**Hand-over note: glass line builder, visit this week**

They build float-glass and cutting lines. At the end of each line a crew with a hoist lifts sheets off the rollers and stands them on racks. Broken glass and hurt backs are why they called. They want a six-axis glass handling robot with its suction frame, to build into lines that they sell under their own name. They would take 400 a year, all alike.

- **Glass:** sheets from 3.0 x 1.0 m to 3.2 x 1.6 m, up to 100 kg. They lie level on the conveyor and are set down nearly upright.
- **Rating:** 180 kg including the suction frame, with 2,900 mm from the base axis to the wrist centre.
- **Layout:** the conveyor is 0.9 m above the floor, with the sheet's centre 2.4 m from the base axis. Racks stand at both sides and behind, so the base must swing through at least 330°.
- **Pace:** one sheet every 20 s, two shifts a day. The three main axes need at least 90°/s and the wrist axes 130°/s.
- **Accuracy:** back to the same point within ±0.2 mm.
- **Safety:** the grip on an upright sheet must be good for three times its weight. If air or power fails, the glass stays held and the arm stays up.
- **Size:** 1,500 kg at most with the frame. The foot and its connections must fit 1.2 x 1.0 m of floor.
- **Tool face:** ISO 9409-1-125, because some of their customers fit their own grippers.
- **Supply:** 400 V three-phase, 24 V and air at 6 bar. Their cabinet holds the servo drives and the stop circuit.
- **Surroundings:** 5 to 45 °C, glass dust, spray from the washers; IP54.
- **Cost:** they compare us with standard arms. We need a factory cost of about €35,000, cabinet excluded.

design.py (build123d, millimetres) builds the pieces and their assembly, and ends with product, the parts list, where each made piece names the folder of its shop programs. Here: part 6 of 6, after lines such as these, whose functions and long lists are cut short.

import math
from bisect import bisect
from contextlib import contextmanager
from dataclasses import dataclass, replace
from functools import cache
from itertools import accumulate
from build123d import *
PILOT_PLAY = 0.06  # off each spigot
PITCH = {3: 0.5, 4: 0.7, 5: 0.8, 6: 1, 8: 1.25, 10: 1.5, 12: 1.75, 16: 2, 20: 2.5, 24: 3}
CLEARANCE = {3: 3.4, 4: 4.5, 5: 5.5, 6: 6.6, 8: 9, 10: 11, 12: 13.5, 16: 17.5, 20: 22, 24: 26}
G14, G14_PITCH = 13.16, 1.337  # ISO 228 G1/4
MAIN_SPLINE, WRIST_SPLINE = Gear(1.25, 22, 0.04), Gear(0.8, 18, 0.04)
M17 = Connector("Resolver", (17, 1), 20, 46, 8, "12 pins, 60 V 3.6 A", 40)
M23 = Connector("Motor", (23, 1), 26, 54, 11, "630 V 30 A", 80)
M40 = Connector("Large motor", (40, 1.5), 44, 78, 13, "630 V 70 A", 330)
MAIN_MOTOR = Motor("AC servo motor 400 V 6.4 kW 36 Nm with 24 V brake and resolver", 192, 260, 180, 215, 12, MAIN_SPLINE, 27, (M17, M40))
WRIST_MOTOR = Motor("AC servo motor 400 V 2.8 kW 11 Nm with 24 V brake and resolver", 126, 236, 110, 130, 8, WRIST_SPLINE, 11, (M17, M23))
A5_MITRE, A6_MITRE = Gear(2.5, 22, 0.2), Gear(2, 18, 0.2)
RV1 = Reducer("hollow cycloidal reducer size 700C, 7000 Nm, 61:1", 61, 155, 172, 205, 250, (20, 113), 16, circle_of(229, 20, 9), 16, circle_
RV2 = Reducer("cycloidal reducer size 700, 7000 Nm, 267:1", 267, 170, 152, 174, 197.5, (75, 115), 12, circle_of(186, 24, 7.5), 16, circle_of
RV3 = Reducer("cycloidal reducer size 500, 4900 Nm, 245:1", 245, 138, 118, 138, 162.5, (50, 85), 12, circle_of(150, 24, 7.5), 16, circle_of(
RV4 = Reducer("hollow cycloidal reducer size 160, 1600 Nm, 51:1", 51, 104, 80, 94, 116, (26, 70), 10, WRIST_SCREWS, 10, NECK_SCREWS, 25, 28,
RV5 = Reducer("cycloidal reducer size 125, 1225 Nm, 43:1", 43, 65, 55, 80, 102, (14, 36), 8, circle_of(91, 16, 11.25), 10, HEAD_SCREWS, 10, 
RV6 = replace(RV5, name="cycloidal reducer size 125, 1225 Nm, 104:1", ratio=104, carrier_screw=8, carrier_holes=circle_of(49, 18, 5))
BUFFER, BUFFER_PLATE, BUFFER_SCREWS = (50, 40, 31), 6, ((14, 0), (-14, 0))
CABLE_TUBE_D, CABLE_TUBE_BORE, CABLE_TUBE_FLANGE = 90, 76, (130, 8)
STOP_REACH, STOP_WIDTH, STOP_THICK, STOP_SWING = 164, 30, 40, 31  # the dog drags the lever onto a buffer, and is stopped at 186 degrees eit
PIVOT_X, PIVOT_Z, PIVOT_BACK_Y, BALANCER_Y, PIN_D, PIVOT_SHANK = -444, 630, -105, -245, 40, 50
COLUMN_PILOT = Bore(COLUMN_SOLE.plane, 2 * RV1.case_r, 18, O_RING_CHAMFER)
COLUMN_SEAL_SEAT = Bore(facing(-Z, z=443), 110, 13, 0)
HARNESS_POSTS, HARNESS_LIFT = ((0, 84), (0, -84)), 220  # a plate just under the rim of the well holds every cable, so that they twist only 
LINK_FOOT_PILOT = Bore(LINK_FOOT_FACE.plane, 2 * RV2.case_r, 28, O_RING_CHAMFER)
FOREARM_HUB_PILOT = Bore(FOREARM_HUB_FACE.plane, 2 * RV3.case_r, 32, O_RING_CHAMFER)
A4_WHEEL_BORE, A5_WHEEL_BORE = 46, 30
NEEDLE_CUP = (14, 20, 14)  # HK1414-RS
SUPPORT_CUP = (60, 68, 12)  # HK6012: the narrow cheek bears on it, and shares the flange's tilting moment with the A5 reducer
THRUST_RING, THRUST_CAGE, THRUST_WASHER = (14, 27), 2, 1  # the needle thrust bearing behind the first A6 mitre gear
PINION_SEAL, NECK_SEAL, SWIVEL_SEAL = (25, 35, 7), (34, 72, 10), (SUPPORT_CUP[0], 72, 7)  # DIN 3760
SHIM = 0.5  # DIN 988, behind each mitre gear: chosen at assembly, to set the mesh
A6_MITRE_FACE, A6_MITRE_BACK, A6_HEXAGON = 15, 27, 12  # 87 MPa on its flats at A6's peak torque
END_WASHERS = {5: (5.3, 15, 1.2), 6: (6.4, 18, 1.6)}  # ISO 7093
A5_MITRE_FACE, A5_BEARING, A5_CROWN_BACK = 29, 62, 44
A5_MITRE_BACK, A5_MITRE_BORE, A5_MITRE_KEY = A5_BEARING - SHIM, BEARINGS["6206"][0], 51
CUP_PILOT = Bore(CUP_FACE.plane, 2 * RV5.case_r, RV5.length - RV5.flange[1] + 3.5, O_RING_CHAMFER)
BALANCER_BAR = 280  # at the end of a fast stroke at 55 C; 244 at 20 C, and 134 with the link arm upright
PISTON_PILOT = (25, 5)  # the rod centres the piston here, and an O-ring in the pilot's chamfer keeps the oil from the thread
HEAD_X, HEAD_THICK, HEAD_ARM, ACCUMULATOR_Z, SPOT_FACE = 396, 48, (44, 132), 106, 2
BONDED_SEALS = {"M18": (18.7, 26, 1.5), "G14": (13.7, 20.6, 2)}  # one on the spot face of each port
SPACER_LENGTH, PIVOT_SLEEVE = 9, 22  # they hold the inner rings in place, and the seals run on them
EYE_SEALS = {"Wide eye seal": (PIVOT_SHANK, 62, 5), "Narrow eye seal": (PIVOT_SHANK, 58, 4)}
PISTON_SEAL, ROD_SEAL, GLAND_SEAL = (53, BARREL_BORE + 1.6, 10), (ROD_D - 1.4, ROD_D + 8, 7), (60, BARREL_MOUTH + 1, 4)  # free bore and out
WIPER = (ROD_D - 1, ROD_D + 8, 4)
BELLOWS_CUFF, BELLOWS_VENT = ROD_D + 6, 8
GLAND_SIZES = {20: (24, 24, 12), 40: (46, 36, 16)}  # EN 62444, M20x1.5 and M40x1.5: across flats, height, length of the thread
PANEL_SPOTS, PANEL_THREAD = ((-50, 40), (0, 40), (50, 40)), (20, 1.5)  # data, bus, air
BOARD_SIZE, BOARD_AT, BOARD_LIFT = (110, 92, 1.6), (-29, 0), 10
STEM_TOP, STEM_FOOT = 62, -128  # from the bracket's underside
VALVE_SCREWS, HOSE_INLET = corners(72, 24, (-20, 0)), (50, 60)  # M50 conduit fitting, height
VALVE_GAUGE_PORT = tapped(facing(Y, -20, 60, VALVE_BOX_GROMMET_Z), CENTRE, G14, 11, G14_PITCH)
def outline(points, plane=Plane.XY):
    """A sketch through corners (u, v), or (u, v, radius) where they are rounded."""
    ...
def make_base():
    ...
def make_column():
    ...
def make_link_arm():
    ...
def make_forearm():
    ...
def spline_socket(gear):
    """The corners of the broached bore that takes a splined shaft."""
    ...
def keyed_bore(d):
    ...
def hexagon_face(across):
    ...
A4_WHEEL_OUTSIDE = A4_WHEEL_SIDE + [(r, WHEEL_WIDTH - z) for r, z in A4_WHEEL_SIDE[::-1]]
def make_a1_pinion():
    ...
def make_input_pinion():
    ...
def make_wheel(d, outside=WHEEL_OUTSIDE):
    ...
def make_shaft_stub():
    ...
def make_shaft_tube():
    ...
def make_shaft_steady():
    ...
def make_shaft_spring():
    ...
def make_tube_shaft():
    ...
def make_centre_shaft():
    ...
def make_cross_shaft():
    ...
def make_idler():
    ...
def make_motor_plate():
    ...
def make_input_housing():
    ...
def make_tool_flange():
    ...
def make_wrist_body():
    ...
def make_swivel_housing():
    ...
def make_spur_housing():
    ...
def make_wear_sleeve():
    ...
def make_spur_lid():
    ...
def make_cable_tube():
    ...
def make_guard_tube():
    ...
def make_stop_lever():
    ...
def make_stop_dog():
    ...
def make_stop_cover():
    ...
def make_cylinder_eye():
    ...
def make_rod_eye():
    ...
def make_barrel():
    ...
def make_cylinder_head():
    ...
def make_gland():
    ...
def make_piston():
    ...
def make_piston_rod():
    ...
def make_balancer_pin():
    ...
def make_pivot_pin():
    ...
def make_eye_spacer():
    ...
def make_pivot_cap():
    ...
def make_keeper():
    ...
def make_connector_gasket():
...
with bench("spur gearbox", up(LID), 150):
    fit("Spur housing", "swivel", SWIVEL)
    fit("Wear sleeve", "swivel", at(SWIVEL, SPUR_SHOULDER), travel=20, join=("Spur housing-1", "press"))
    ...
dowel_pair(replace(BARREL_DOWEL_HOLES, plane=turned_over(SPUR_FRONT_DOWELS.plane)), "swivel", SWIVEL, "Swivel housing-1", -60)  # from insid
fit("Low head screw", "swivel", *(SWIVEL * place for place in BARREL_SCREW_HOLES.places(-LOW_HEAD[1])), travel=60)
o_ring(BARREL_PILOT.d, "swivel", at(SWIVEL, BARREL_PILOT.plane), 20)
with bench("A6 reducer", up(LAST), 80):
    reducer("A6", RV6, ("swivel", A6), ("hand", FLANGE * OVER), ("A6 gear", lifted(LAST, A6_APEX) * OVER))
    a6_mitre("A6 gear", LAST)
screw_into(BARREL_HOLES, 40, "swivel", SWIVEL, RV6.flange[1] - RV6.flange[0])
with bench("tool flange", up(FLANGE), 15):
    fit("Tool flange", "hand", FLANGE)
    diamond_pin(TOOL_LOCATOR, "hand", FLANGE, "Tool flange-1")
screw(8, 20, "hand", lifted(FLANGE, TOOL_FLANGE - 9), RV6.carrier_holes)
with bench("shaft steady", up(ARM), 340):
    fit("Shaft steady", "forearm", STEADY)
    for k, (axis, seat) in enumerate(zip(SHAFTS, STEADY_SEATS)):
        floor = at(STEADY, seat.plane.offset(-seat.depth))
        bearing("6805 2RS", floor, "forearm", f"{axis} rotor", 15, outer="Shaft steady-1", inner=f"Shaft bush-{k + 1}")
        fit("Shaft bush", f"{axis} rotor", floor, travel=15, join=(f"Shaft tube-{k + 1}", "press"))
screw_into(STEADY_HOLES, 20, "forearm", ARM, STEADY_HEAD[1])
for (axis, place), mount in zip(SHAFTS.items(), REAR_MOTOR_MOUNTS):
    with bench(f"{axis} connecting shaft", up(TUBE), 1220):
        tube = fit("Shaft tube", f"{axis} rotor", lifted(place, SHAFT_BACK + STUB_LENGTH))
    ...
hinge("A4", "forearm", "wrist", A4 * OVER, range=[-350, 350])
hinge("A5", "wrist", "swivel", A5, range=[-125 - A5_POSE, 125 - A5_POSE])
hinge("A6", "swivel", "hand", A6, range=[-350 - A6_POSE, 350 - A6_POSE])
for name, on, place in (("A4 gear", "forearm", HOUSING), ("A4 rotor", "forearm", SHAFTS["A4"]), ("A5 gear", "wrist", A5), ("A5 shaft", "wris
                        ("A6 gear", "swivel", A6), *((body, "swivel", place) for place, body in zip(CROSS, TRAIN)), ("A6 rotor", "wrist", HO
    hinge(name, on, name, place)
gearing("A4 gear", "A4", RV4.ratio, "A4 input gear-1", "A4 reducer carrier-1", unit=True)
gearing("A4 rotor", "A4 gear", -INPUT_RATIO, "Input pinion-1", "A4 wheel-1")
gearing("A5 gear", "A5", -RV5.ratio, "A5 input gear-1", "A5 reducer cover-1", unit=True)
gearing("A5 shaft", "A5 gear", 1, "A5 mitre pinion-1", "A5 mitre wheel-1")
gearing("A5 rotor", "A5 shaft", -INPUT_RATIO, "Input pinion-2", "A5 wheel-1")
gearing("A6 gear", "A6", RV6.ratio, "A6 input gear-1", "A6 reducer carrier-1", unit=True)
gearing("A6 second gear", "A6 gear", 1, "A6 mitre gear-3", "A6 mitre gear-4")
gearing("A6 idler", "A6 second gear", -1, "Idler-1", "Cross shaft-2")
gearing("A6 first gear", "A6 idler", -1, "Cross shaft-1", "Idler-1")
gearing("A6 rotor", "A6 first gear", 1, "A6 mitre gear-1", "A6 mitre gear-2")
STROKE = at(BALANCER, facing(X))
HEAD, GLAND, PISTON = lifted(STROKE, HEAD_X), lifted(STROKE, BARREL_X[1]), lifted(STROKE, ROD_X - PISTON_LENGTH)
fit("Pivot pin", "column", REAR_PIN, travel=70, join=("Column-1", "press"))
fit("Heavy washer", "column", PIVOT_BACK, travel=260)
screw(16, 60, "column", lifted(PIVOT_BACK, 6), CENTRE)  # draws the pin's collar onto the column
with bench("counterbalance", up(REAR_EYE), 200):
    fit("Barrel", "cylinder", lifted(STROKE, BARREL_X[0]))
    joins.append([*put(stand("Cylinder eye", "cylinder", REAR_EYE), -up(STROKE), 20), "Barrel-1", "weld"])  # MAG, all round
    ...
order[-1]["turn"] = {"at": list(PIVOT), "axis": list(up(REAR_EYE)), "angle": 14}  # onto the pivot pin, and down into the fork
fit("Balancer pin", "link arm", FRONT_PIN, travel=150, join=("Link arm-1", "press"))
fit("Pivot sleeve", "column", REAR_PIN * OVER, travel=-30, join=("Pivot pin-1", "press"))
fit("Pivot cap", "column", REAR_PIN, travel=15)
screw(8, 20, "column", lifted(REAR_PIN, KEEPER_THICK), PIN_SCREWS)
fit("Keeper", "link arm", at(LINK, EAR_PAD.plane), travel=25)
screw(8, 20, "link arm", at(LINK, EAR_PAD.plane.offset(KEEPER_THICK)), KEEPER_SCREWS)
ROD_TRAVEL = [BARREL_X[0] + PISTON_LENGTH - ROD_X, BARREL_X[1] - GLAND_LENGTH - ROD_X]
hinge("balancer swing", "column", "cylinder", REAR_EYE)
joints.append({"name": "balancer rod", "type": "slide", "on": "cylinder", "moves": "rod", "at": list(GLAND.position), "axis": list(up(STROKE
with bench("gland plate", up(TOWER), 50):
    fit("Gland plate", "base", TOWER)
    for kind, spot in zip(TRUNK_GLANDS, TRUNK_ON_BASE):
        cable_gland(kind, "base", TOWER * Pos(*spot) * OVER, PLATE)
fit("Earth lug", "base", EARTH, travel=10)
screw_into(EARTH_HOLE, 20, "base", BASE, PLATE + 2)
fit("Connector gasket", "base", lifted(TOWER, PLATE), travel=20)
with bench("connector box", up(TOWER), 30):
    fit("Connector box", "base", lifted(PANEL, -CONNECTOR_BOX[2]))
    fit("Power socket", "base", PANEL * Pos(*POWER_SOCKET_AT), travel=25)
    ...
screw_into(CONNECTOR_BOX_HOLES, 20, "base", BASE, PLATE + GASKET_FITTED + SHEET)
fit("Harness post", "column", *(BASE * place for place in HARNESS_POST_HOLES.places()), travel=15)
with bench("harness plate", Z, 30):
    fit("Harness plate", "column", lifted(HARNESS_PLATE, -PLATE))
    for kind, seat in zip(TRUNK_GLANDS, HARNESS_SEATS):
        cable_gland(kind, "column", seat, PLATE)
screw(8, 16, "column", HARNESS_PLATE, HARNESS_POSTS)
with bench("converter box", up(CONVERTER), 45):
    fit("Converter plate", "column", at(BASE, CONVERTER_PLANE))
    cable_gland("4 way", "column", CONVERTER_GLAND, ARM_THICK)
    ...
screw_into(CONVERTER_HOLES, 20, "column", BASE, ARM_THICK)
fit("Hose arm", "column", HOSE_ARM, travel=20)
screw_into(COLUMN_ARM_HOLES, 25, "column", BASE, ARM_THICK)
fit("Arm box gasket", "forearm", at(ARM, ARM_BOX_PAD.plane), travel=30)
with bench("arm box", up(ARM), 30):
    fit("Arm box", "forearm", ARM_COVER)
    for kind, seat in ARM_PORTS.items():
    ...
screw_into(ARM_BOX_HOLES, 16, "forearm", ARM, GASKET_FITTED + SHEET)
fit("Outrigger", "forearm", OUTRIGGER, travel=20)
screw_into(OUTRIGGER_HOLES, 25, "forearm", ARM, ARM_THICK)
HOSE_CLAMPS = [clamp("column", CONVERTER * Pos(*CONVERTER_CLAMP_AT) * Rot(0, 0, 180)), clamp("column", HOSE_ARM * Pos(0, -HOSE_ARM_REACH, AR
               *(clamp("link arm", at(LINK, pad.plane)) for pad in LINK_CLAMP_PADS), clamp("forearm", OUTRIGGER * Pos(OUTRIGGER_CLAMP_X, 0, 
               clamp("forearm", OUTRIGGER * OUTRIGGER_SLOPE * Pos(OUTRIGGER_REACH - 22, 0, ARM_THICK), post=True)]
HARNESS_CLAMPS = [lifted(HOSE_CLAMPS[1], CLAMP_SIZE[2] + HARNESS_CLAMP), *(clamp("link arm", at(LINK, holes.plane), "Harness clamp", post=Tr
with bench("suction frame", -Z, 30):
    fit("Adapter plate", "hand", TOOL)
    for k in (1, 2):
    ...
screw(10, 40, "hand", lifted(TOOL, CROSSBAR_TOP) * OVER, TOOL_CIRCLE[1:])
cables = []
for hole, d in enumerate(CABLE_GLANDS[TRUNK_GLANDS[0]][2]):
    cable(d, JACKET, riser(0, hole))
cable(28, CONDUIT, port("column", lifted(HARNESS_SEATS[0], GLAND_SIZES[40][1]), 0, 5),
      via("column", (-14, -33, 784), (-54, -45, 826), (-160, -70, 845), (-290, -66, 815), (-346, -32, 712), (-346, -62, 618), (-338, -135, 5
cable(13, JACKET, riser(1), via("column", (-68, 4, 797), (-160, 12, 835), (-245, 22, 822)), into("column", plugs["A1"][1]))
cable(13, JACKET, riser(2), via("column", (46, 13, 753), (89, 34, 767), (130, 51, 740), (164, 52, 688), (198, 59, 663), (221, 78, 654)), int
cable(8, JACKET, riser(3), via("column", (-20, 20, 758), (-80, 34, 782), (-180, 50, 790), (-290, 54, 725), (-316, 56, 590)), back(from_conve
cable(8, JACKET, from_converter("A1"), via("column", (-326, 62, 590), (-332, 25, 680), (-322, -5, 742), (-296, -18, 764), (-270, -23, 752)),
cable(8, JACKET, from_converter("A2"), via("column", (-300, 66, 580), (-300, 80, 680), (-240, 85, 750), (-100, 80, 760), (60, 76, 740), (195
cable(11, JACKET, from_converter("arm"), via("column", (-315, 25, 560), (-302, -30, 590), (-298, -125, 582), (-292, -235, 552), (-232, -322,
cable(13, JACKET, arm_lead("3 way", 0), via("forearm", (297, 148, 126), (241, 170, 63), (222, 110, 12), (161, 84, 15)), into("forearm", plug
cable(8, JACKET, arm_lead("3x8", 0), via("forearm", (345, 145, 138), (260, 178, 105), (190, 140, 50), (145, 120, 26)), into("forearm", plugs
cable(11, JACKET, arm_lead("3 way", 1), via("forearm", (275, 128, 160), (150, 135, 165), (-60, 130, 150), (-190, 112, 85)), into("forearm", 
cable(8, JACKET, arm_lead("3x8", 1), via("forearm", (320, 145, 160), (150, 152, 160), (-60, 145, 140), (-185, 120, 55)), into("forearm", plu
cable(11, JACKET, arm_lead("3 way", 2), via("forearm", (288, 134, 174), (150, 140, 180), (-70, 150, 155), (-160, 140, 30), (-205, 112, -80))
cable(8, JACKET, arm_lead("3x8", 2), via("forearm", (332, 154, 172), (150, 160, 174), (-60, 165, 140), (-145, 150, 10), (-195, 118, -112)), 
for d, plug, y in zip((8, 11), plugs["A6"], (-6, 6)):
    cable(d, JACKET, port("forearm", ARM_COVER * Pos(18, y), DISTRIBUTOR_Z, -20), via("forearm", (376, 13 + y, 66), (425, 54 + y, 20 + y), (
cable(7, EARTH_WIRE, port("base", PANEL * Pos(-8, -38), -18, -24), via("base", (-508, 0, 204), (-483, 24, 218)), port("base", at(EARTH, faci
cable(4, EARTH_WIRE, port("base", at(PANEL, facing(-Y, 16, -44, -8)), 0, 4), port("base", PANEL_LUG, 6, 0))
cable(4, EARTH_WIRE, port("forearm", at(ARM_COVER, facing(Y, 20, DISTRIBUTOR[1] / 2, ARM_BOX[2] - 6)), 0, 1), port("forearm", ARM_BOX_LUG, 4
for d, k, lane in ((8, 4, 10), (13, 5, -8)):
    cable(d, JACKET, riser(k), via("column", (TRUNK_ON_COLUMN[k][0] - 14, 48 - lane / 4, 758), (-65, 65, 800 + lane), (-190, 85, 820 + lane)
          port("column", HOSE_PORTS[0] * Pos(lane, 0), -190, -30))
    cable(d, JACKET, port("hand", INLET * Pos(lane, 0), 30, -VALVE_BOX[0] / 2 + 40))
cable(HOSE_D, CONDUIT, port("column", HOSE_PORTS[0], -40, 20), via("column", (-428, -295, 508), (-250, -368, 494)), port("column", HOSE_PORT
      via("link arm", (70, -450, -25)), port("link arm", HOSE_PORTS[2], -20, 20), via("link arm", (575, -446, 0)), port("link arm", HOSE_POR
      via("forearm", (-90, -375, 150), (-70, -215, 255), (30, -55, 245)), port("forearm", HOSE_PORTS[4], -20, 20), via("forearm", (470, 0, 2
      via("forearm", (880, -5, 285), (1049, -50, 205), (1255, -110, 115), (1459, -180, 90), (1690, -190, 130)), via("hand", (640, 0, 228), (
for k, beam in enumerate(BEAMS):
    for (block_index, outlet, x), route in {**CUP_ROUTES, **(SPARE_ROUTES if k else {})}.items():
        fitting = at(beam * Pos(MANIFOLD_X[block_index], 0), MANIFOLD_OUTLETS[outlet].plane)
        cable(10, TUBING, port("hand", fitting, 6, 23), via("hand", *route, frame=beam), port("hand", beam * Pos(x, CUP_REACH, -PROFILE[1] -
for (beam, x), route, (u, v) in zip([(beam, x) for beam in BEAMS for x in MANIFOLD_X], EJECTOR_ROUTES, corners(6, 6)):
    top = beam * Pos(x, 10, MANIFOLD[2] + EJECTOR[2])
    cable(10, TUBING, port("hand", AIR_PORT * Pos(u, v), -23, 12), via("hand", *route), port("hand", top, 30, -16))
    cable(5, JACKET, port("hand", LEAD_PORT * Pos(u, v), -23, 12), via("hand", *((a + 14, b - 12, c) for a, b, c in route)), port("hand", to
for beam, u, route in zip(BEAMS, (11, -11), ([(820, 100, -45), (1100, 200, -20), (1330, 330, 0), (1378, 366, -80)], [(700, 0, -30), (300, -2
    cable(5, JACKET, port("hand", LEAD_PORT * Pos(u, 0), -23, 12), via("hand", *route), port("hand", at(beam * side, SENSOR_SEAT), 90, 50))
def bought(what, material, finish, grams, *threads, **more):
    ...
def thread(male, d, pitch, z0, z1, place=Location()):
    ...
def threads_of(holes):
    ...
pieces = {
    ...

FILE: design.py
    "Harness post": bought(f"hexagon standoff M8 x {HARNESS_LIFT}, male and female", "steel", "zinc steel", 430, thread(True, 8, PITCH[8], 0, -12), thread(False, 8, PITCH[8], HARNESS_LIFT, HARNESS_LIFT - 14)),
    "Harness clamp": bought("twin cable clamp shell 28 and 11, ribbed", "PA6", "black plastic", 55),
    "Clamp half": bought("conduit clamp shell 56", "PA6", "black plastic", 70),
    "Clamp post": bought("conduit clamp riser 40", "PA6", "black plastic", 110),
    "Hose fitting": bought("conduit fitting 56, M50x1.5", "PA6", "black plastic", 70, thread(True, HOSE_INLET[0], 1.5, 0, -14)),
    "Hose nut": bought("lock nut M50x1.5", "PA6", "black plastic", 10, thread(False, HOSE_INLET[0], 1.5, 0, 8)),
    "Slot nut": bought("slide-in slot nut, slot 8, M8 x 22", "mild steel", "zinc steel", 12.6, thread(False, 8, 1.25, 1.2, -6.4)),
    "End cap": bought("profile end cap 40 x 80 with ribbed pegs", "PA6", "black plastic", 12),
    "Cup stem": bought("spring plunger M20x1.5, G1/4, stroke 50", "steel", "nickel", 420, thread(True, *PANEL_THREAD, 0, 34), thread(False, G14, G14_PITCH, STEM_FOOT, STEM_FOOT + 12)),
    "Cup fitting": bought("vacuum suction cup 150 mm, flat, non-marking, G1/4 male, 595 N", "brass", "nickel", 26, thread(True, G14, G14_PITCH, 0, 9.5)),
    "Suction cup": bought("vacuum suction cup 150 mm, flat, non-marking, G1/4 male, 595 N", "nitrile rubber", "#dfe5f2 rubber", 230, flexible=True),
    "Push in fitting": bought("push-in pneumatic fitting G1/4, 10 mm tube, straight, 10 bar", "brass", "nickel", 22, thread(True, G14, G14_PITCH, 0, -8)),
    "Ejector": bought("compact vacuum ejector with check valve and vacuum switch, 24 V 3 W", "PA6", "black plastic", 480),
    "Valve terminal": bought("valve terminal with regulator and bus node, 24 V 12 W", "aluminium", "grey paint", 1900, *threads_of(VALVE_GAUGE_PORT)),
    "Edge sensor": bought("ultrasonic edge sensor M20, 24 V 1 W", "brass", "nickel", 70, thread(True, *PANEL_THREAD, 0, -20)),
}


def copies(name, piece):
    return [piece.moved(place) for place in places[name]]


if __name__ == "__main__":
    assembly = Compound(children=[
        *copies("Base", make_base()),  # Base
        *copies("Column", make_column()),  # Column
        *copies("Link arm", make_link_arm()),  # Link arm
        *copies("Forearm", make_forearm()),  # Forearm
        *copies("Wrist body", make_wrist_body()),  # Wrist body
        *copies("Input housing", make_input_housing()),  # Input housing
        *copies("Motor plate", make_motor_plate()),  # Motor plate
        *copies("Swivel housing", make_swivel_housing()),  # Swivel housing
        *copies("Spur housing", make_spur_housing()),  # Spur housing
        *copies("Spur lid", make_spur_lid()),  # Spur lid
        *copies("A1 pinion", make_a1_pinion()),  # A1 pinion
        *copies("Input pinion", make_input_pinion()),  # Input pinion
        *copies("A4 wheel", make_wheel(A4_WHEEL_BORE, A4_WHEEL_OUTSIDE)),  # A4 wheel
        *copies("A5 wheel", make_wheel(A5_WHEEL_BORE)),  # A5 wheel
        *copies("Cross shaft", make_cross_shaft()),  # Cross shaft
        *copies("Idler", make_idler()),  # Idler
        *copies("Tube shaft", make_tube_shaft()),  # Tube shaft
        *copies("Centre shaft", make_centre_shaft()),  # Centre shaft
        *copies("Tool flange", make_tool_flange()),  # Tool flange
        *copies("Balancer pin", make_balancer_pin()),  # Balancer pin
        *copies("Pivot pin", make_pivot_pin()),  # Pivot pin
        *copies("Eye spacer", make_eye_spacer()),  # Eye spacer
        *copies("Stop dog", make_stop_dog()),  # Stop dog
        *copies("Stop lever", make_stop_lever()),  # Stop lever
        *copies("Stop cover", make_stop_cover()),  # Stop cover
        *copies("Shaft stub", make_shaft_stub()),  # Shaft stub
        *copies("Shaft tube", make_shaft_tube()),  # Shaft tube
        *copies("Guard tube", make_guard_tube()),  # Guard tube
        *copies("Cable tube", make_cable_tube()),  # Cable tube
        *copies("Cylinder eye", make_cylinder_eye()),  # Cylinder eye
        *copies("Cylinder head", make_cylinder_head()),  # Cylinder head
        *copies("Pivot cap", make_pivot_cap()),  # Pivot cap
        *copies("Keeper", make_keeper()),  # Keeper
        *copies("Converter plate", make_converter_plate()),  # Converter plate
        *copies("Hose arm", make_hose_arm()),  # Hose arm
        *copies("Barrel", make_barrel()),  # Barrel
        *copies("Gland", make_gland()),  # Gland
        *copies("Piston", make_piston()),  # Piston
        *copies("Piston rod", make_piston_rod()),  # Piston rod
        *copies("Rod eye", make_rod_eye()),  # Rod eye
        *copies("Shaft spring", make_shaft_spring()),  # Shaft spring
        *copies("Connector box", make_connector_box()),  # Connector box
        *copies("Converter cover", make_converter_cover()),  # Converter cover
        *copies("Arm box", make_arm_box()),  # Arm box
        *copies("Gland plate", make_gland_plate()),  # Gland plate
        *copies("Harness plate", make_harness_plate()),  # Harness plate
        *copies("Connector gasket", make_connector_gasket()),  # Connector gasket
        *copies("Converter gasket", make_converter_gasket()),  # Converter gasket
        *copies("Arm box gasket", make_arm_box_gasket()),  # Arm box gasket
        *copies("Outrigger", make_outrigger()),  # Outrigger
        *copies("Converter board", make_converter_board()),  # Converter board
        *copies("Beam", make_beam()),  # Beam
        *copies("Crossbar", make_crossbar()),  # Crossbar
        *copies("Adapter plate", make_adapter_plate()),  # Adapter plate
        *copies("Manifold", make_manifold()),  # Manifold
        *copies("Shaft steady", make_shaft_steady()),  # Shaft steady
        *copies("Cup bracket", make_cup_bracket()),  # Cup bracket
        *copies("Valve plate", make_valve_plate()),  # Valve plate
        *copies("Valve box", make_valve_box()),  # Valve box
        *copies("Sensor bracket", make_sensor_bracket()),  # Sensor bracket
        *copies("Main motor housing", make_motor_housing(MAIN_MOTOR)),  # Main motor housing
        *copies("Main motor cap", make_motor_cap(MAIN_MOTOR)),  # Main motor cap
        *copies("Main motor stator", make_motor_stator(MAIN_MOTOR)),  # Main motor stator
        *copies("Main motor rotor", make_motor_rotor(MAIN_MOTOR)),  # Main motor rotor
        *copies("Main motor bearing", make_motor_bearing(MAIN_MOTOR)),  # Main motor bearing
        *copies("Main motor brake", make_motor_brake(MAIN_MOTOR)),  # Main motor brake
        *copies("Main motor resolver", make_motor_resolver(MAIN_MOTOR)),  # Main motor resolver
        *copies("Wrist motor housing", make_motor_housing(WRIST_MOTOR)),  # Wrist motor housing
        *copies("Wrist motor cap", make_motor_cap(WRIST_MOTOR)),  # Wrist motor cap
        *copies("Wrist motor stator", make_motor_stator(WRIST_MOTOR)),  # Wrist motor stator
        *copies("Wrist motor rotor", make_motor_rotor(WRIST_MOTOR)),  # Wrist motor rotor
        *copies("Wrist motor bearing", make_motor_bearing(WRIST_MOTOR)),  # Wrist motor bearing
        *copies("Wrist motor brake", make_motor_brake(WRIST_MOTOR)),  # Wrist motor brake
        *copies("Wrist motor resolver", make_motor_resolver(WRIST_MOTOR)),  # Wrist motor resolver
        *copies("A1 reducer case", make_reducer_case(RV1)),  # A1 reducer case
        *copies("A1 reducer carrier", make_reducer_carrier(RV1)),  # A1 reducer carrier
        *copies("A1 input gear", make_sun(RV1)),  # A1 input gear
        *copies("A1 main bearing", make_reducer_bearing(RV1)),  # A1 main bearing
        *copies("A1 reducer seal", make_reducer_seal(RV1)),  # A1 reducer seal
        *copies("A1 cycloid disc", make_reducer_disc(RV1)),  # A1 cycloid disc
        *copies("A1 crankshaft", make_reducer_crank(RV1)),  # A1 crankshaft
        *copies("A2 reducer case", make_reducer_case(RV2)),  # A2 reducer case
        *copies("A2 reducer carrier", make_reducer_carrier(RV2)),  # A2 reducer carrier
        *copies("A2 input gear", make_sun(RV2)),  # A2 input gear
        *copies("A2 main bearing", make_reducer_bearing(RV2)),  # A2 main bearing
        *copies("A2 reducer seal", make_reducer_seal(RV2)),  # A2 reducer seal
        *copies("A2 cycloid disc", make_reducer_disc(RV2)),  # A2 cycloid disc
        *copies("A2 crankshaft", make_reducer_crank(RV2)),  # A2 crankshaft
        *copies("A2 reducer cover", make_reducer_cover(RV2)),  # A2 reducer cover
        *copies("A3 reducer case", make_reducer_case(RV3)),  # A3 reducer case
        *copies("A3 reducer carrier", make_reducer_carrier(RV3)),  # A3 reducer carrier
        *copies("A3 input gear", make_sun(RV3)),  # A3 input gear
        *copies("A3 main bearing", make_reducer_bearing(RV3)),  # A3 main bearing
        *copies("A3 reducer seal", make_reducer_seal(RV3)),  # A3 reducer seal
        *copies("A3 cycloid disc", make_reducer_disc(RV3)),  # A3 cycloid disc
        *copies("A3 crankshaft", make_reducer_crank(RV3)),  # A3 crankshaft
        *copies("A4 reducer case", make_reducer_case(RV4)),  # A4 reducer case
        *copies("A4 reducer carrier", make_reducer_carrier(RV4)),  # A4 reducer carrier
        *copies("A4 input gear", make_sun(RV4)),  # A4 input gear
        *copies("A4 main bearing", make_reducer_bearing(RV4)),  # A4 main bearing
        *copies("A4 reducer seal", make_reducer_seal(RV4)),  # A4 reducer seal
        *copies("A4 cycloid disc", make_reducer_disc(RV4)),  # A4 cycloid disc
        *copies("A4 crankshaft", make_reducer_crank(RV4)),  # A4 crankshaft
        *copies("A5 reducer case", make_reducer_case(RV5)),  # A5 reducer case
        *copies("A5 reducer carrier", make_reducer_carrier(RV5)),  # A5 reducer carrier
        *copies("A5 input gear", make_sun(RV5)),  # A5 input gear
        *copies("A5 main bearing", make_reducer_bearing(RV5)),  # A5 main bearing
        *copies("A5 reducer seal", make_reducer_seal(RV5)),  # A5 reducer seal
        *copies("A5 cycloid disc", make_reducer_disc(RV5)),  # A5 cycloid disc
        *copies("A5 crankshaft", make_reducer_crank(RV5)),  # A5 crankshaft
        *copies("A5 reducer cover", make_reducer_cover(RV5)),  # A5 reducer cover
        *copies("A6 reducer case", make_reducer_case(RV6)),  # A6 reducer case
        *copies("A6 reducer carrier", make_reducer_carrier(RV6)),  # A6 reducer carrier
        *copies("A6 input gear", make_sun(RV6)),  # A6 input gear
        *copies("A6 main bearing", make_reducer_bearing(RV6)),  # A6 main bearing
        *copies("A6 reducer seal", make_reducer_seal(RV6)),  # A6 reducer seal
        *copies("A6 cycloid disc", make_reducer_disc(RV6)),  # A6 cycloid disc
        *copies("A6 crankshaft", make_reducer_crank(RV6)),  # A6 crankshaft
        *copies("Bearing 6805 outer", make_bearing_ring("6805", outer=True)),  # Bearing 6805 outer
        *copies("Bearing 6805 inner", make_bearing_ring("6805", outer=False)),  # Bearing 6805 inner

        *copies("Bearing 6805 2RS outer", make_bearing_ring("6805 2RS", outer=True)),  # Bearing 6805 2RS outer
        *copies("Bearing 6805 2RS inner", make_bearing_ring("6805 2RS", outer=False)),  # Bearing 6805 2RS inner
        *copies("Bearing 6902 outer", make_bearing_ring("6902", outer=True)),  # Bearing 6902 outer
        *copies("Bearing 6902 inner", make_bearing_ring("6902", outer=False)),  # Bearing 6902 inner
        *copies("Bearing 6204 outer", make_bearing_ring("6204", outer=True)),  # Bearing 6204 outer
        *copies("Bearing 6204 inner", make_bearing_ring("6204", outer=False)),  # Bearing 6204 inner
        *copies("Bearing 6206 outer", make_bearing_ring("6206", outer=True)),  # Bearing 6206 outer
        *copies("Bearing 6206 inner", make_bearing_ring("6206", outer=False)),  # Bearing 6206 inner
        *copies("Bearing 61810 outer", make_bearing_ring("61810", outer=True)),  # Bearing 61810 outer
        *copies("Bearing 61810 inner", make_bearing_ring("61810", outer=False)),  # Bearing 61810 inner
        *copies("Support needle cup", make_ring(*SUPPORT_CUP)),  # Support needle cup
        *copies("Bearing NA6908 outer", make_bearing_ring("NA6908", outer=True)),  # Bearing NA6908 outer
        *copies("Bearing NA6908 inner", make_bearing_ring("NA6908", outer=False)),  # Bearing NA6908 inner
        *copies("Low head screw", make_low_head_screw()),  # Low head screw
        *copies("Dowel 8x20", make_dowel(8)),  # Dowel 8x20
        *copies("Diamond pin 8x20", make_diamond_pin(8)),  # Diamond pin 8x20
        *copies("Diamond pin 10x20", make_diamond_pin(10)),  # Diamond pin 10x20
        *copies("Thin nut", make_thin_nut(PANEL_THREAD[0], 27, 6)),  # Thin nut
        *copies("Key 8x20", make_key()),  # Key 8x20
        *copies("Shim 14x20", make_ring(14, 20, SHIM)),  # Shim 14x20
        *copies("Shim 16x22", make_ring(16, 22, SHIM)),  # Shim 16x22
        *copies("Shim 30x40", make_ring(30.1, 40, SHIM)),  # Shim 30x40
        *copies("Large washer M5", make_ring(*END_WASHERS[5])),  # Large washer M5
        *copies("Large washer M6", make_ring(*END_WASHERS[6])),  # Large washer M6
        *copies("Circlip", make_circlip()),  # Circlip
        *copies("Thrust washer", make_ring(*THRUST_RING, THRUST_WASHER)),  # Thrust washer
        *copies("Thrust cage", make_ring(*THRUST_RING, THRUST_CAGE)),  # Thrust cage
        *copies("Needle cup", make_ring(*NEEDLE_CUP)),  # Needle cup
        *copies("A5 mitre pinion", make_mitre_gear(A5_MITRE, keyed_bore(A5_MITRE_BORE), A5_MITRE_FACE, A5_MITRE_BACK)),  # A5 mitre pinion
        *copies("A5 mitre wheel", make_mitre_gear(A5_MITRE, outline(spline_socket(WRIST_SPLINE)), A5_MITRE_FACE, A5_CROWN_BACK)),  # A5 mitre wheel
        *copies("A6 mitre gear", make_mitre_gear(A6_MITRE, hexagon_face(A6_HEXAGON), A6_MITRE_FACE, A6_MITRE_BACK)),  # A6 mitre gear
        *copies("Cable tube seal", make_shaft_seal(CABLE_TUBE_D - PILOT_PLAY, COLUMN_SEAL_SEAT.d, 12)),  # Cable tube seal
        *copies("Pinion seal", make_shaft_seal(*PINION_SEAL)),  # Pinion seal
        *copies("Neck seal", make_shaft_seal(*NECK_SEAL)),  # Neck seal
        *copies("Swivel seal", make_shaft_seal(*SWIVEL_SEAL)),  # Swivel seal
        *copies("Wear sleeve", make_wear_sleeve()),  # Wear sleeve
        *copies("Pinion cap", make_pinion_cap()),  # Pinion cap
        *copies("O-ring 25x2", make_o_ring(PISTON_PILOT[0])),  # O-ring 25x2
        *copies("O-ring 410x2", make_o_ring(COLUMN_PILOT.d)),  # O-ring 410x2
        *copies("O-ring 180x2", make_o_ring(MAIN_MOTOR.pilot)),  # O-ring 180x2
        *copies("O-ring 348x2", make_o_ring(LINK_FOOT_PILOT.d)),  # O-ring 348x2
        *copies("O-ring 276x2", make_o_ring(FOREARM_HUB_PILOT.d)),  # O-ring 276x2
        *copies("O-ring 188x2", make_o_ring(2 * RV4.case_r)),  # O-ring 188x2
        *copies("O-ring 160x2", make_o_ring(CUP_PILOT.d)),  # O-ring 160x2
        *copies("O-ring 110x2", make_o_ring(WRIST_MOTOR.pilot)),  # O-ring 110x2
        *copies("O-ring 10x2", make_o_ring(10)),  # O-ring 10x2
        *copies("Shaft bush", make_shaft_bush()),  # Shaft bush
        *copies("Breather", make_breather()),  # Breather
        *copies("Heavy washer", make_ring(17, 45, 6)),  # Heavy washer
        *copies("Lock nut", make_lock_nut()),  # Lock nut
        *copies("Oil plug", make_oil_plug()),  # Oil plug
        *copies("Buffer", make_buffer(BUFFER_PLATE, BUFFER[2], 12)),  # Buffer
        *copies("Buffer plate", make_buffer(0, BUFFER_PLATE, CLEARANCE[6])),  # Buffer plate
        *copies("Shoulder screw", make_shoulder_screw()),  # Shoulder screw
        *copies("Mastering cartridge", make_cartridge()),  # Mastering cartridge
        *copies("Accumulator", make_accumulator()),  # Accumulator
        *copies("Oil gauge", make_gauge(11)),  # Oil gauge
        *copies("Air gauge", make_gauge()),  # Air gauge
        *copies("Filling valve", make_capped_fitting(G14)),  # Filling valve
        *copies("Bellows", make_bellows(BELLOWS_LENGTH)),  # Bellows
        *copies("Bellows clip", make_ring(BELLOWS_CUFF, BELLOWS_CUFF + 1.6, 7)),  # Bellows clip
        *copies("Piston seal", make_packing(*PISTON_SEAL)),  # Piston seal
        *copies("Rod seal", make_packing(ROD_SEAL[1], ROD_SEAL[0], ROD_SEAL[2])),  # Rod seal
        *copies("Gland seal", make_packing(*GLAND_SEAL)),  # Gland seal
        *copies("Wiper", make_packing(WIPER[1], WIPER[0], WIPER[2])),  # Wiper
        *copies("Gallery plug", make_oil_plug(12)),  # Gallery plug
        *copies("Bonded seal M18", make_ring(*BONDED_SEALS["M18"])),  # Bonded seal M18
        *copies("Bonded seal G14", make_ring(*BONDED_SEALS["G14"])),  # Bonded seal G14
        *copies("Wide eye seal", make_shaft_seal(*EYE_SEALS["Wide eye seal"])),  # Wide eye seal
        *copies("Narrow eye seal", make_shaft_seal(*EYE_SEALS["Narrow eye seal"])),  # Narrow eye seal
        *copies("Pivot sleeve", make_ring(PIN_D, PIVOT_SHANK, PIVOT_SLEEVE)),  # Pivot sleeve
        *copies("Grease nipple", make_grease_nipple()),  # Grease nipple
        *copies("Motor socket", make_motor_socket(M23)),  # Motor socket
        *copies("Motor plug", make_motor_plug(M23)),  # Motor plug
        *copies("Large motor socket", make_motor_socket(M40)),  # Large motor socket
        *copies("Large motor plug", make_motor_plug(M40)),  # Large motor plug
        *copies("Resolver socket", make_motor_socket(M17)),  # Resolver socket
        *copies("Resolver plug", make_motor_plug(M17)),  # Resolver plug
        *copies("Power socket", make_power_socket()),  # Power socket
        *copies("Data socket", make_bulkhead(PANEL_THREAD[0], 27, 23, 26, 12)),  # Data socket
        *copies("Air inlet", make_bulkhead(PANEL_THREAD[0], 24, 18, 40, 13)),  # Air inlet
        *copies("Earth lug", make_ring(8.4, 16, 2)),  # Earth lug
        *copies("Bonding lug", make_ring(4.3, 10, 1)),  # Bonding lug
        *copies("Standoff", make_standoff(3, 5.5, BOARD_LIFT, 5)),  # Standoff
        *copies("Harness post", make_standoff(8, 17, HARNESS_LIFT, 12)),  # Harness post
        *copies("Distributor", make_distributor()),  # Distributor
        *copies("Grommet", make_grommet()),  # Grommet
        *copies("Cable gland 8", make_cable_gland("8")),  # Cable gland 8
        *copies("Cable gland 11", make_cable_gland("11")),  # Cable gland 11
        *copies("Cable gland 13", make_cable_gland("13")),  # Cable gland 13
        *copies("Cable gland 28", make_cable_gland("28")),  # Cable gland 28
        *copies("Cable gland 3x8", make_cable_gland("3x8")),  # Cable gland 3x8
        *copies("Cable gland 3 way", make_cable_gland("3 way")),  # Cable gland 3 way
        *copies("Cable gland 4 way", make_cable_gland("4 way")),  # Cable gland 4 way
        *copies("Cable gland 13+3x11", make_cable_gland("13+3x11")),  # Cable gland 13+3x11
        *copies("Gland nut M20", make_thin_nut(20, GLAND_SIZES[20][0], 5)),  # Gland nut M20
        *copies("Gland nut M40", make_thin_nut(40, GLAND_SIZES[40][0], 5)),  # Gland nut M40
        *copies("Clamp half", make_clamp_half()),  # Clamp half
        *copies("Harness clamp", make_harness_clamp()),  # Harness clamp
        *copies("Clamp post", make_clamp_post()),  # Clamp post
        *copies("Hose fitting", make_bulkhead(HOSE_INLET[0], 68, 66, 40, 40)),  # Hose fitting
        *copies("Hose nut", make_thin_nut(HOSE_INLET[0], 60, 8)),  # Hose nut
        *copies("Slot nut", make_slot_nut()),  # Slot nut
        *copies("End cap", make_end_cap()),  # End cap
        *copies("Cup stem", make_cup_stem()),  # Cup stem
        *copies("Cup fitting", make_cup_fitting()),  # Cup fitting
        *copies("Suction cup", make_cup()),  # Suction cup
        *copies("Push in fitting", make_push_in()),  # Push in fitting
        *copies("Ejector", make_ejector()),  # Ejector
        *copies("Valve terminal", make_valve_terminal()),  # Valve terminal
        *copies("Edge sensor", make_edge_sensor()),  # Edge sensor
        *copies("Screw M3x6", make_cap_screw(3, 6)),  # Screw M3x6
        *copies("Screw M4x12", make_cap_screw(4, 12)),  # Screw M4x12
        *copies("Screw M4x70", make_cap_screw(4, 70)),  # Screw M4x70
        *copies("Screw M5x10", make_cap_screw(5, 10)),  # Screw M5x10
        *copies("Screw M6x8", make_cap_screw(6, 8)),  # Screw M6x8
        *copies("Screw M6x12", make_cap_screw(6, 12)),  # Screw M6x12
        *copies("Screw M6x16", make_cap_screw(6, 16)),  # Screw M6x16
        *copies("Screw M6x20", make_cap_screw(6, 20)),  # Screw M6x20
        *copies("Screw M6x25", make_cap_screw(6, 25)),  # Screw M6x25
        *copies("Screw M8x16", make_cap_screw(8, 16)),  # Screw M8x16
        *copies("Screw M8x20", make_cap_screw(8, 20)),  # Screw M8x20
        *copies("Screw M8x25", make_cap_screw(8, 25)),  # Screw M8x25
        *copies("Screw M8x30", make_cap_screw(8, 30)),  # Screw M8x30
        *copies("Screw M8x35", make_cap_screw(8, 35)),  # Screw M8x35
        *copies("Screw M8x40", make_cap_screw(8, 40)),  # Screw M8x40
        *copies("Screw M8x75", make_cap_screw(8, 75)),  # Screw M8x75
        *copies("Screw M8x80", make_cap_screw(8, 80)),  # Screw M8x80
        *copies("Screw M8x90", make_cap_screw(8, 90)),  # Screw M8x90
        *copies("Screw M8x120", make_cap_screw(8, 120)),  # Screw M8x120
        *copies("Screw M10x25", make_cap_screw(10, 25)),  # Screw M10x25
        *copies("Screw M10x40", make_cap_screw(10, 40)),  # Screw M10x40
        *copies("Screw M10x100", make_cap_screw(10, 100)),  # Screw M10x100
        *copies("Screw M10x200", make_cap_screw(10, 200)),  # Screw M10x200
        *copies("Screw M12x25", make_cap_screw(12, 25)),  # Screw M12x25
        *copies("Screw M12x55", make_cap_screw(12, 55)),  # Screw M12x55
        *copies("Screw M12x60", make_cap_screw(12, 60)),  # Screw M12x60
        *copies("Screw M16x55", make_cap_screw(16, 55)),  # Screw M16x55
        *copies("Screw M16x60", make_cap_screw(16, 60)),  # Screw M16x60
        *copies("Screw M16x120", make_cap_screw(16, 120)),  # Screw M16x120
        *copies("Screw M16x130", make_cap_screw(16, 130)),  # Screw M16x130
    ])

    product = {
        "name": "Six-axis glass handling robot with suction frame",
        "yearly": 400,
        "pieces": pieces,
        "bodies": bodies,
        "joins": joins,
        "joints": joints,
        "couples": couples,
        "loops": [{"between": ["rod", "link arm"], "at": list(EAR), "axis": [0, 1, 0]}],
        "followers": [{"joint": "drag stop", "between": ["Stop lever-1", "Stop dog-1"], "pushed": True}],
        "stops": [{"joint": "balancer rod", "at": ROD_TRAVEL[0], "between": ["Piston-1", "Cylinder eye-1"]},
                  {"joint": "balancer rod", "at": ROD_TRAVEL[1], "between": ["Piston-1", "Gland-1"]},
                  {"joint": "drag stop", "at": STOP_SWING, "between": ["Stop lever-1", "Buffer-1"]},
                  {"joint": "drag stop", "at": -STOP_SWING, "between": ["Stop lever-1", "Buffer-2"]}],
        "springs": [{"copy": "Bellows-1", "from": ["cylinder", list(lifted(STROKE, BELLOWS_X).position)], "to": ["rod", list(lifted(STROKE, BELLOWS_X + BELLOWS_LENGTH).position)]}],
        "drives": [{"joint": "A1", "by": ["Main motor stator-1", "Main motor rotor-1"], "rated": 6000, "peak": 17000, "speed": 105, "brake": True},
                   {"joint": "A2", "by": ["Main motor stator-2", "Main motor rotor-2"], "rated": 7000, "peak": 17500, "speed": 101, "brake": True},
                   {"joint": "A3", "by": ["Main motor stator-3", "Main motor rotor-3"], "rated": 4900, "peak": 12250, "speed": 110, "brake": True},
                   {"joint": "A4", "by": ["Wrist motor stator-2", "Wrist motor rotor-2"], "rated": 1400, "peak": 3500, "speed": 150, "brake": True},
                   {"joint": "A5", "by": ["Wrist motor stator-3", "Wrist motor rotor-3"], "rated": 1200, "peak": 2500, "speed": 180, "brake": True, "with": "A4"},
                   {"joint": "A6", "by": ["Wrist motor stator-1", "Wrist motor rotor-1"], "rated": 900, "peak": 2500, "speed": 260, "brake": True, "with": "A4"}],  # and with A5
        # The 180 kg include the suction frame. Stretched out, A3 then holds 4300 Nm, and A2 10900 Nm, of which the counterbalance takes 7100.
        "tools": [{"on": "Tool flange-1", "at": list(TOOL.position), "payload_kg": 180}],
        "cables": cables,
        "order": order,
        "show": [{"move": {"A2": 4, "A3": -2, "A5": -2}, "seconds": 0.7},
                 {"move": {"A2": -32, "A3": 8, "A5": 24}, "seconds": 1.2},
                 {"move": {"A1": -95, "A2": -40, "A3": 22, "A4": 12, "A5": -20, "A6": 122}, "seconds": 1.6},
                 {"move": {"A1": -120, "A2": -22, "A3": 24, "A4": 0, "A5": -84}, "seconds": 1.3},
                 {"move": {"A1": -60, "A2": -40, "A3": 16, "A5": 24}, "seconds": 1.3},
                 {"move": {"A1": 0, "A2": 0, "A3": 0, "A5": 0, "A6": 0}, "seconds": 1.4}],
        "stands": False,
        "mounted": ["Base-1"],
        "spec": {"grams": 1321000, "volts": 400, "mates": [["Tool flange-1", "PCD 125"]],
                 "loads": [{"in": "Barrel-1", "bar": BALANCER_BAR}, {"on": "Tool flange-1", "newtons": 3900, "way": [0, 0, -1], "at": list(TOOL.position)}],
                 "flows": [{"of": "oil", "bar": BALANCER_BAR, "in": list((HEAD * Pos(0, 25, -20)).position), "out": list((HEAD * Pos(0, ACCUMULATOR_Z, -8)).position), "bore": 5}]},
    }
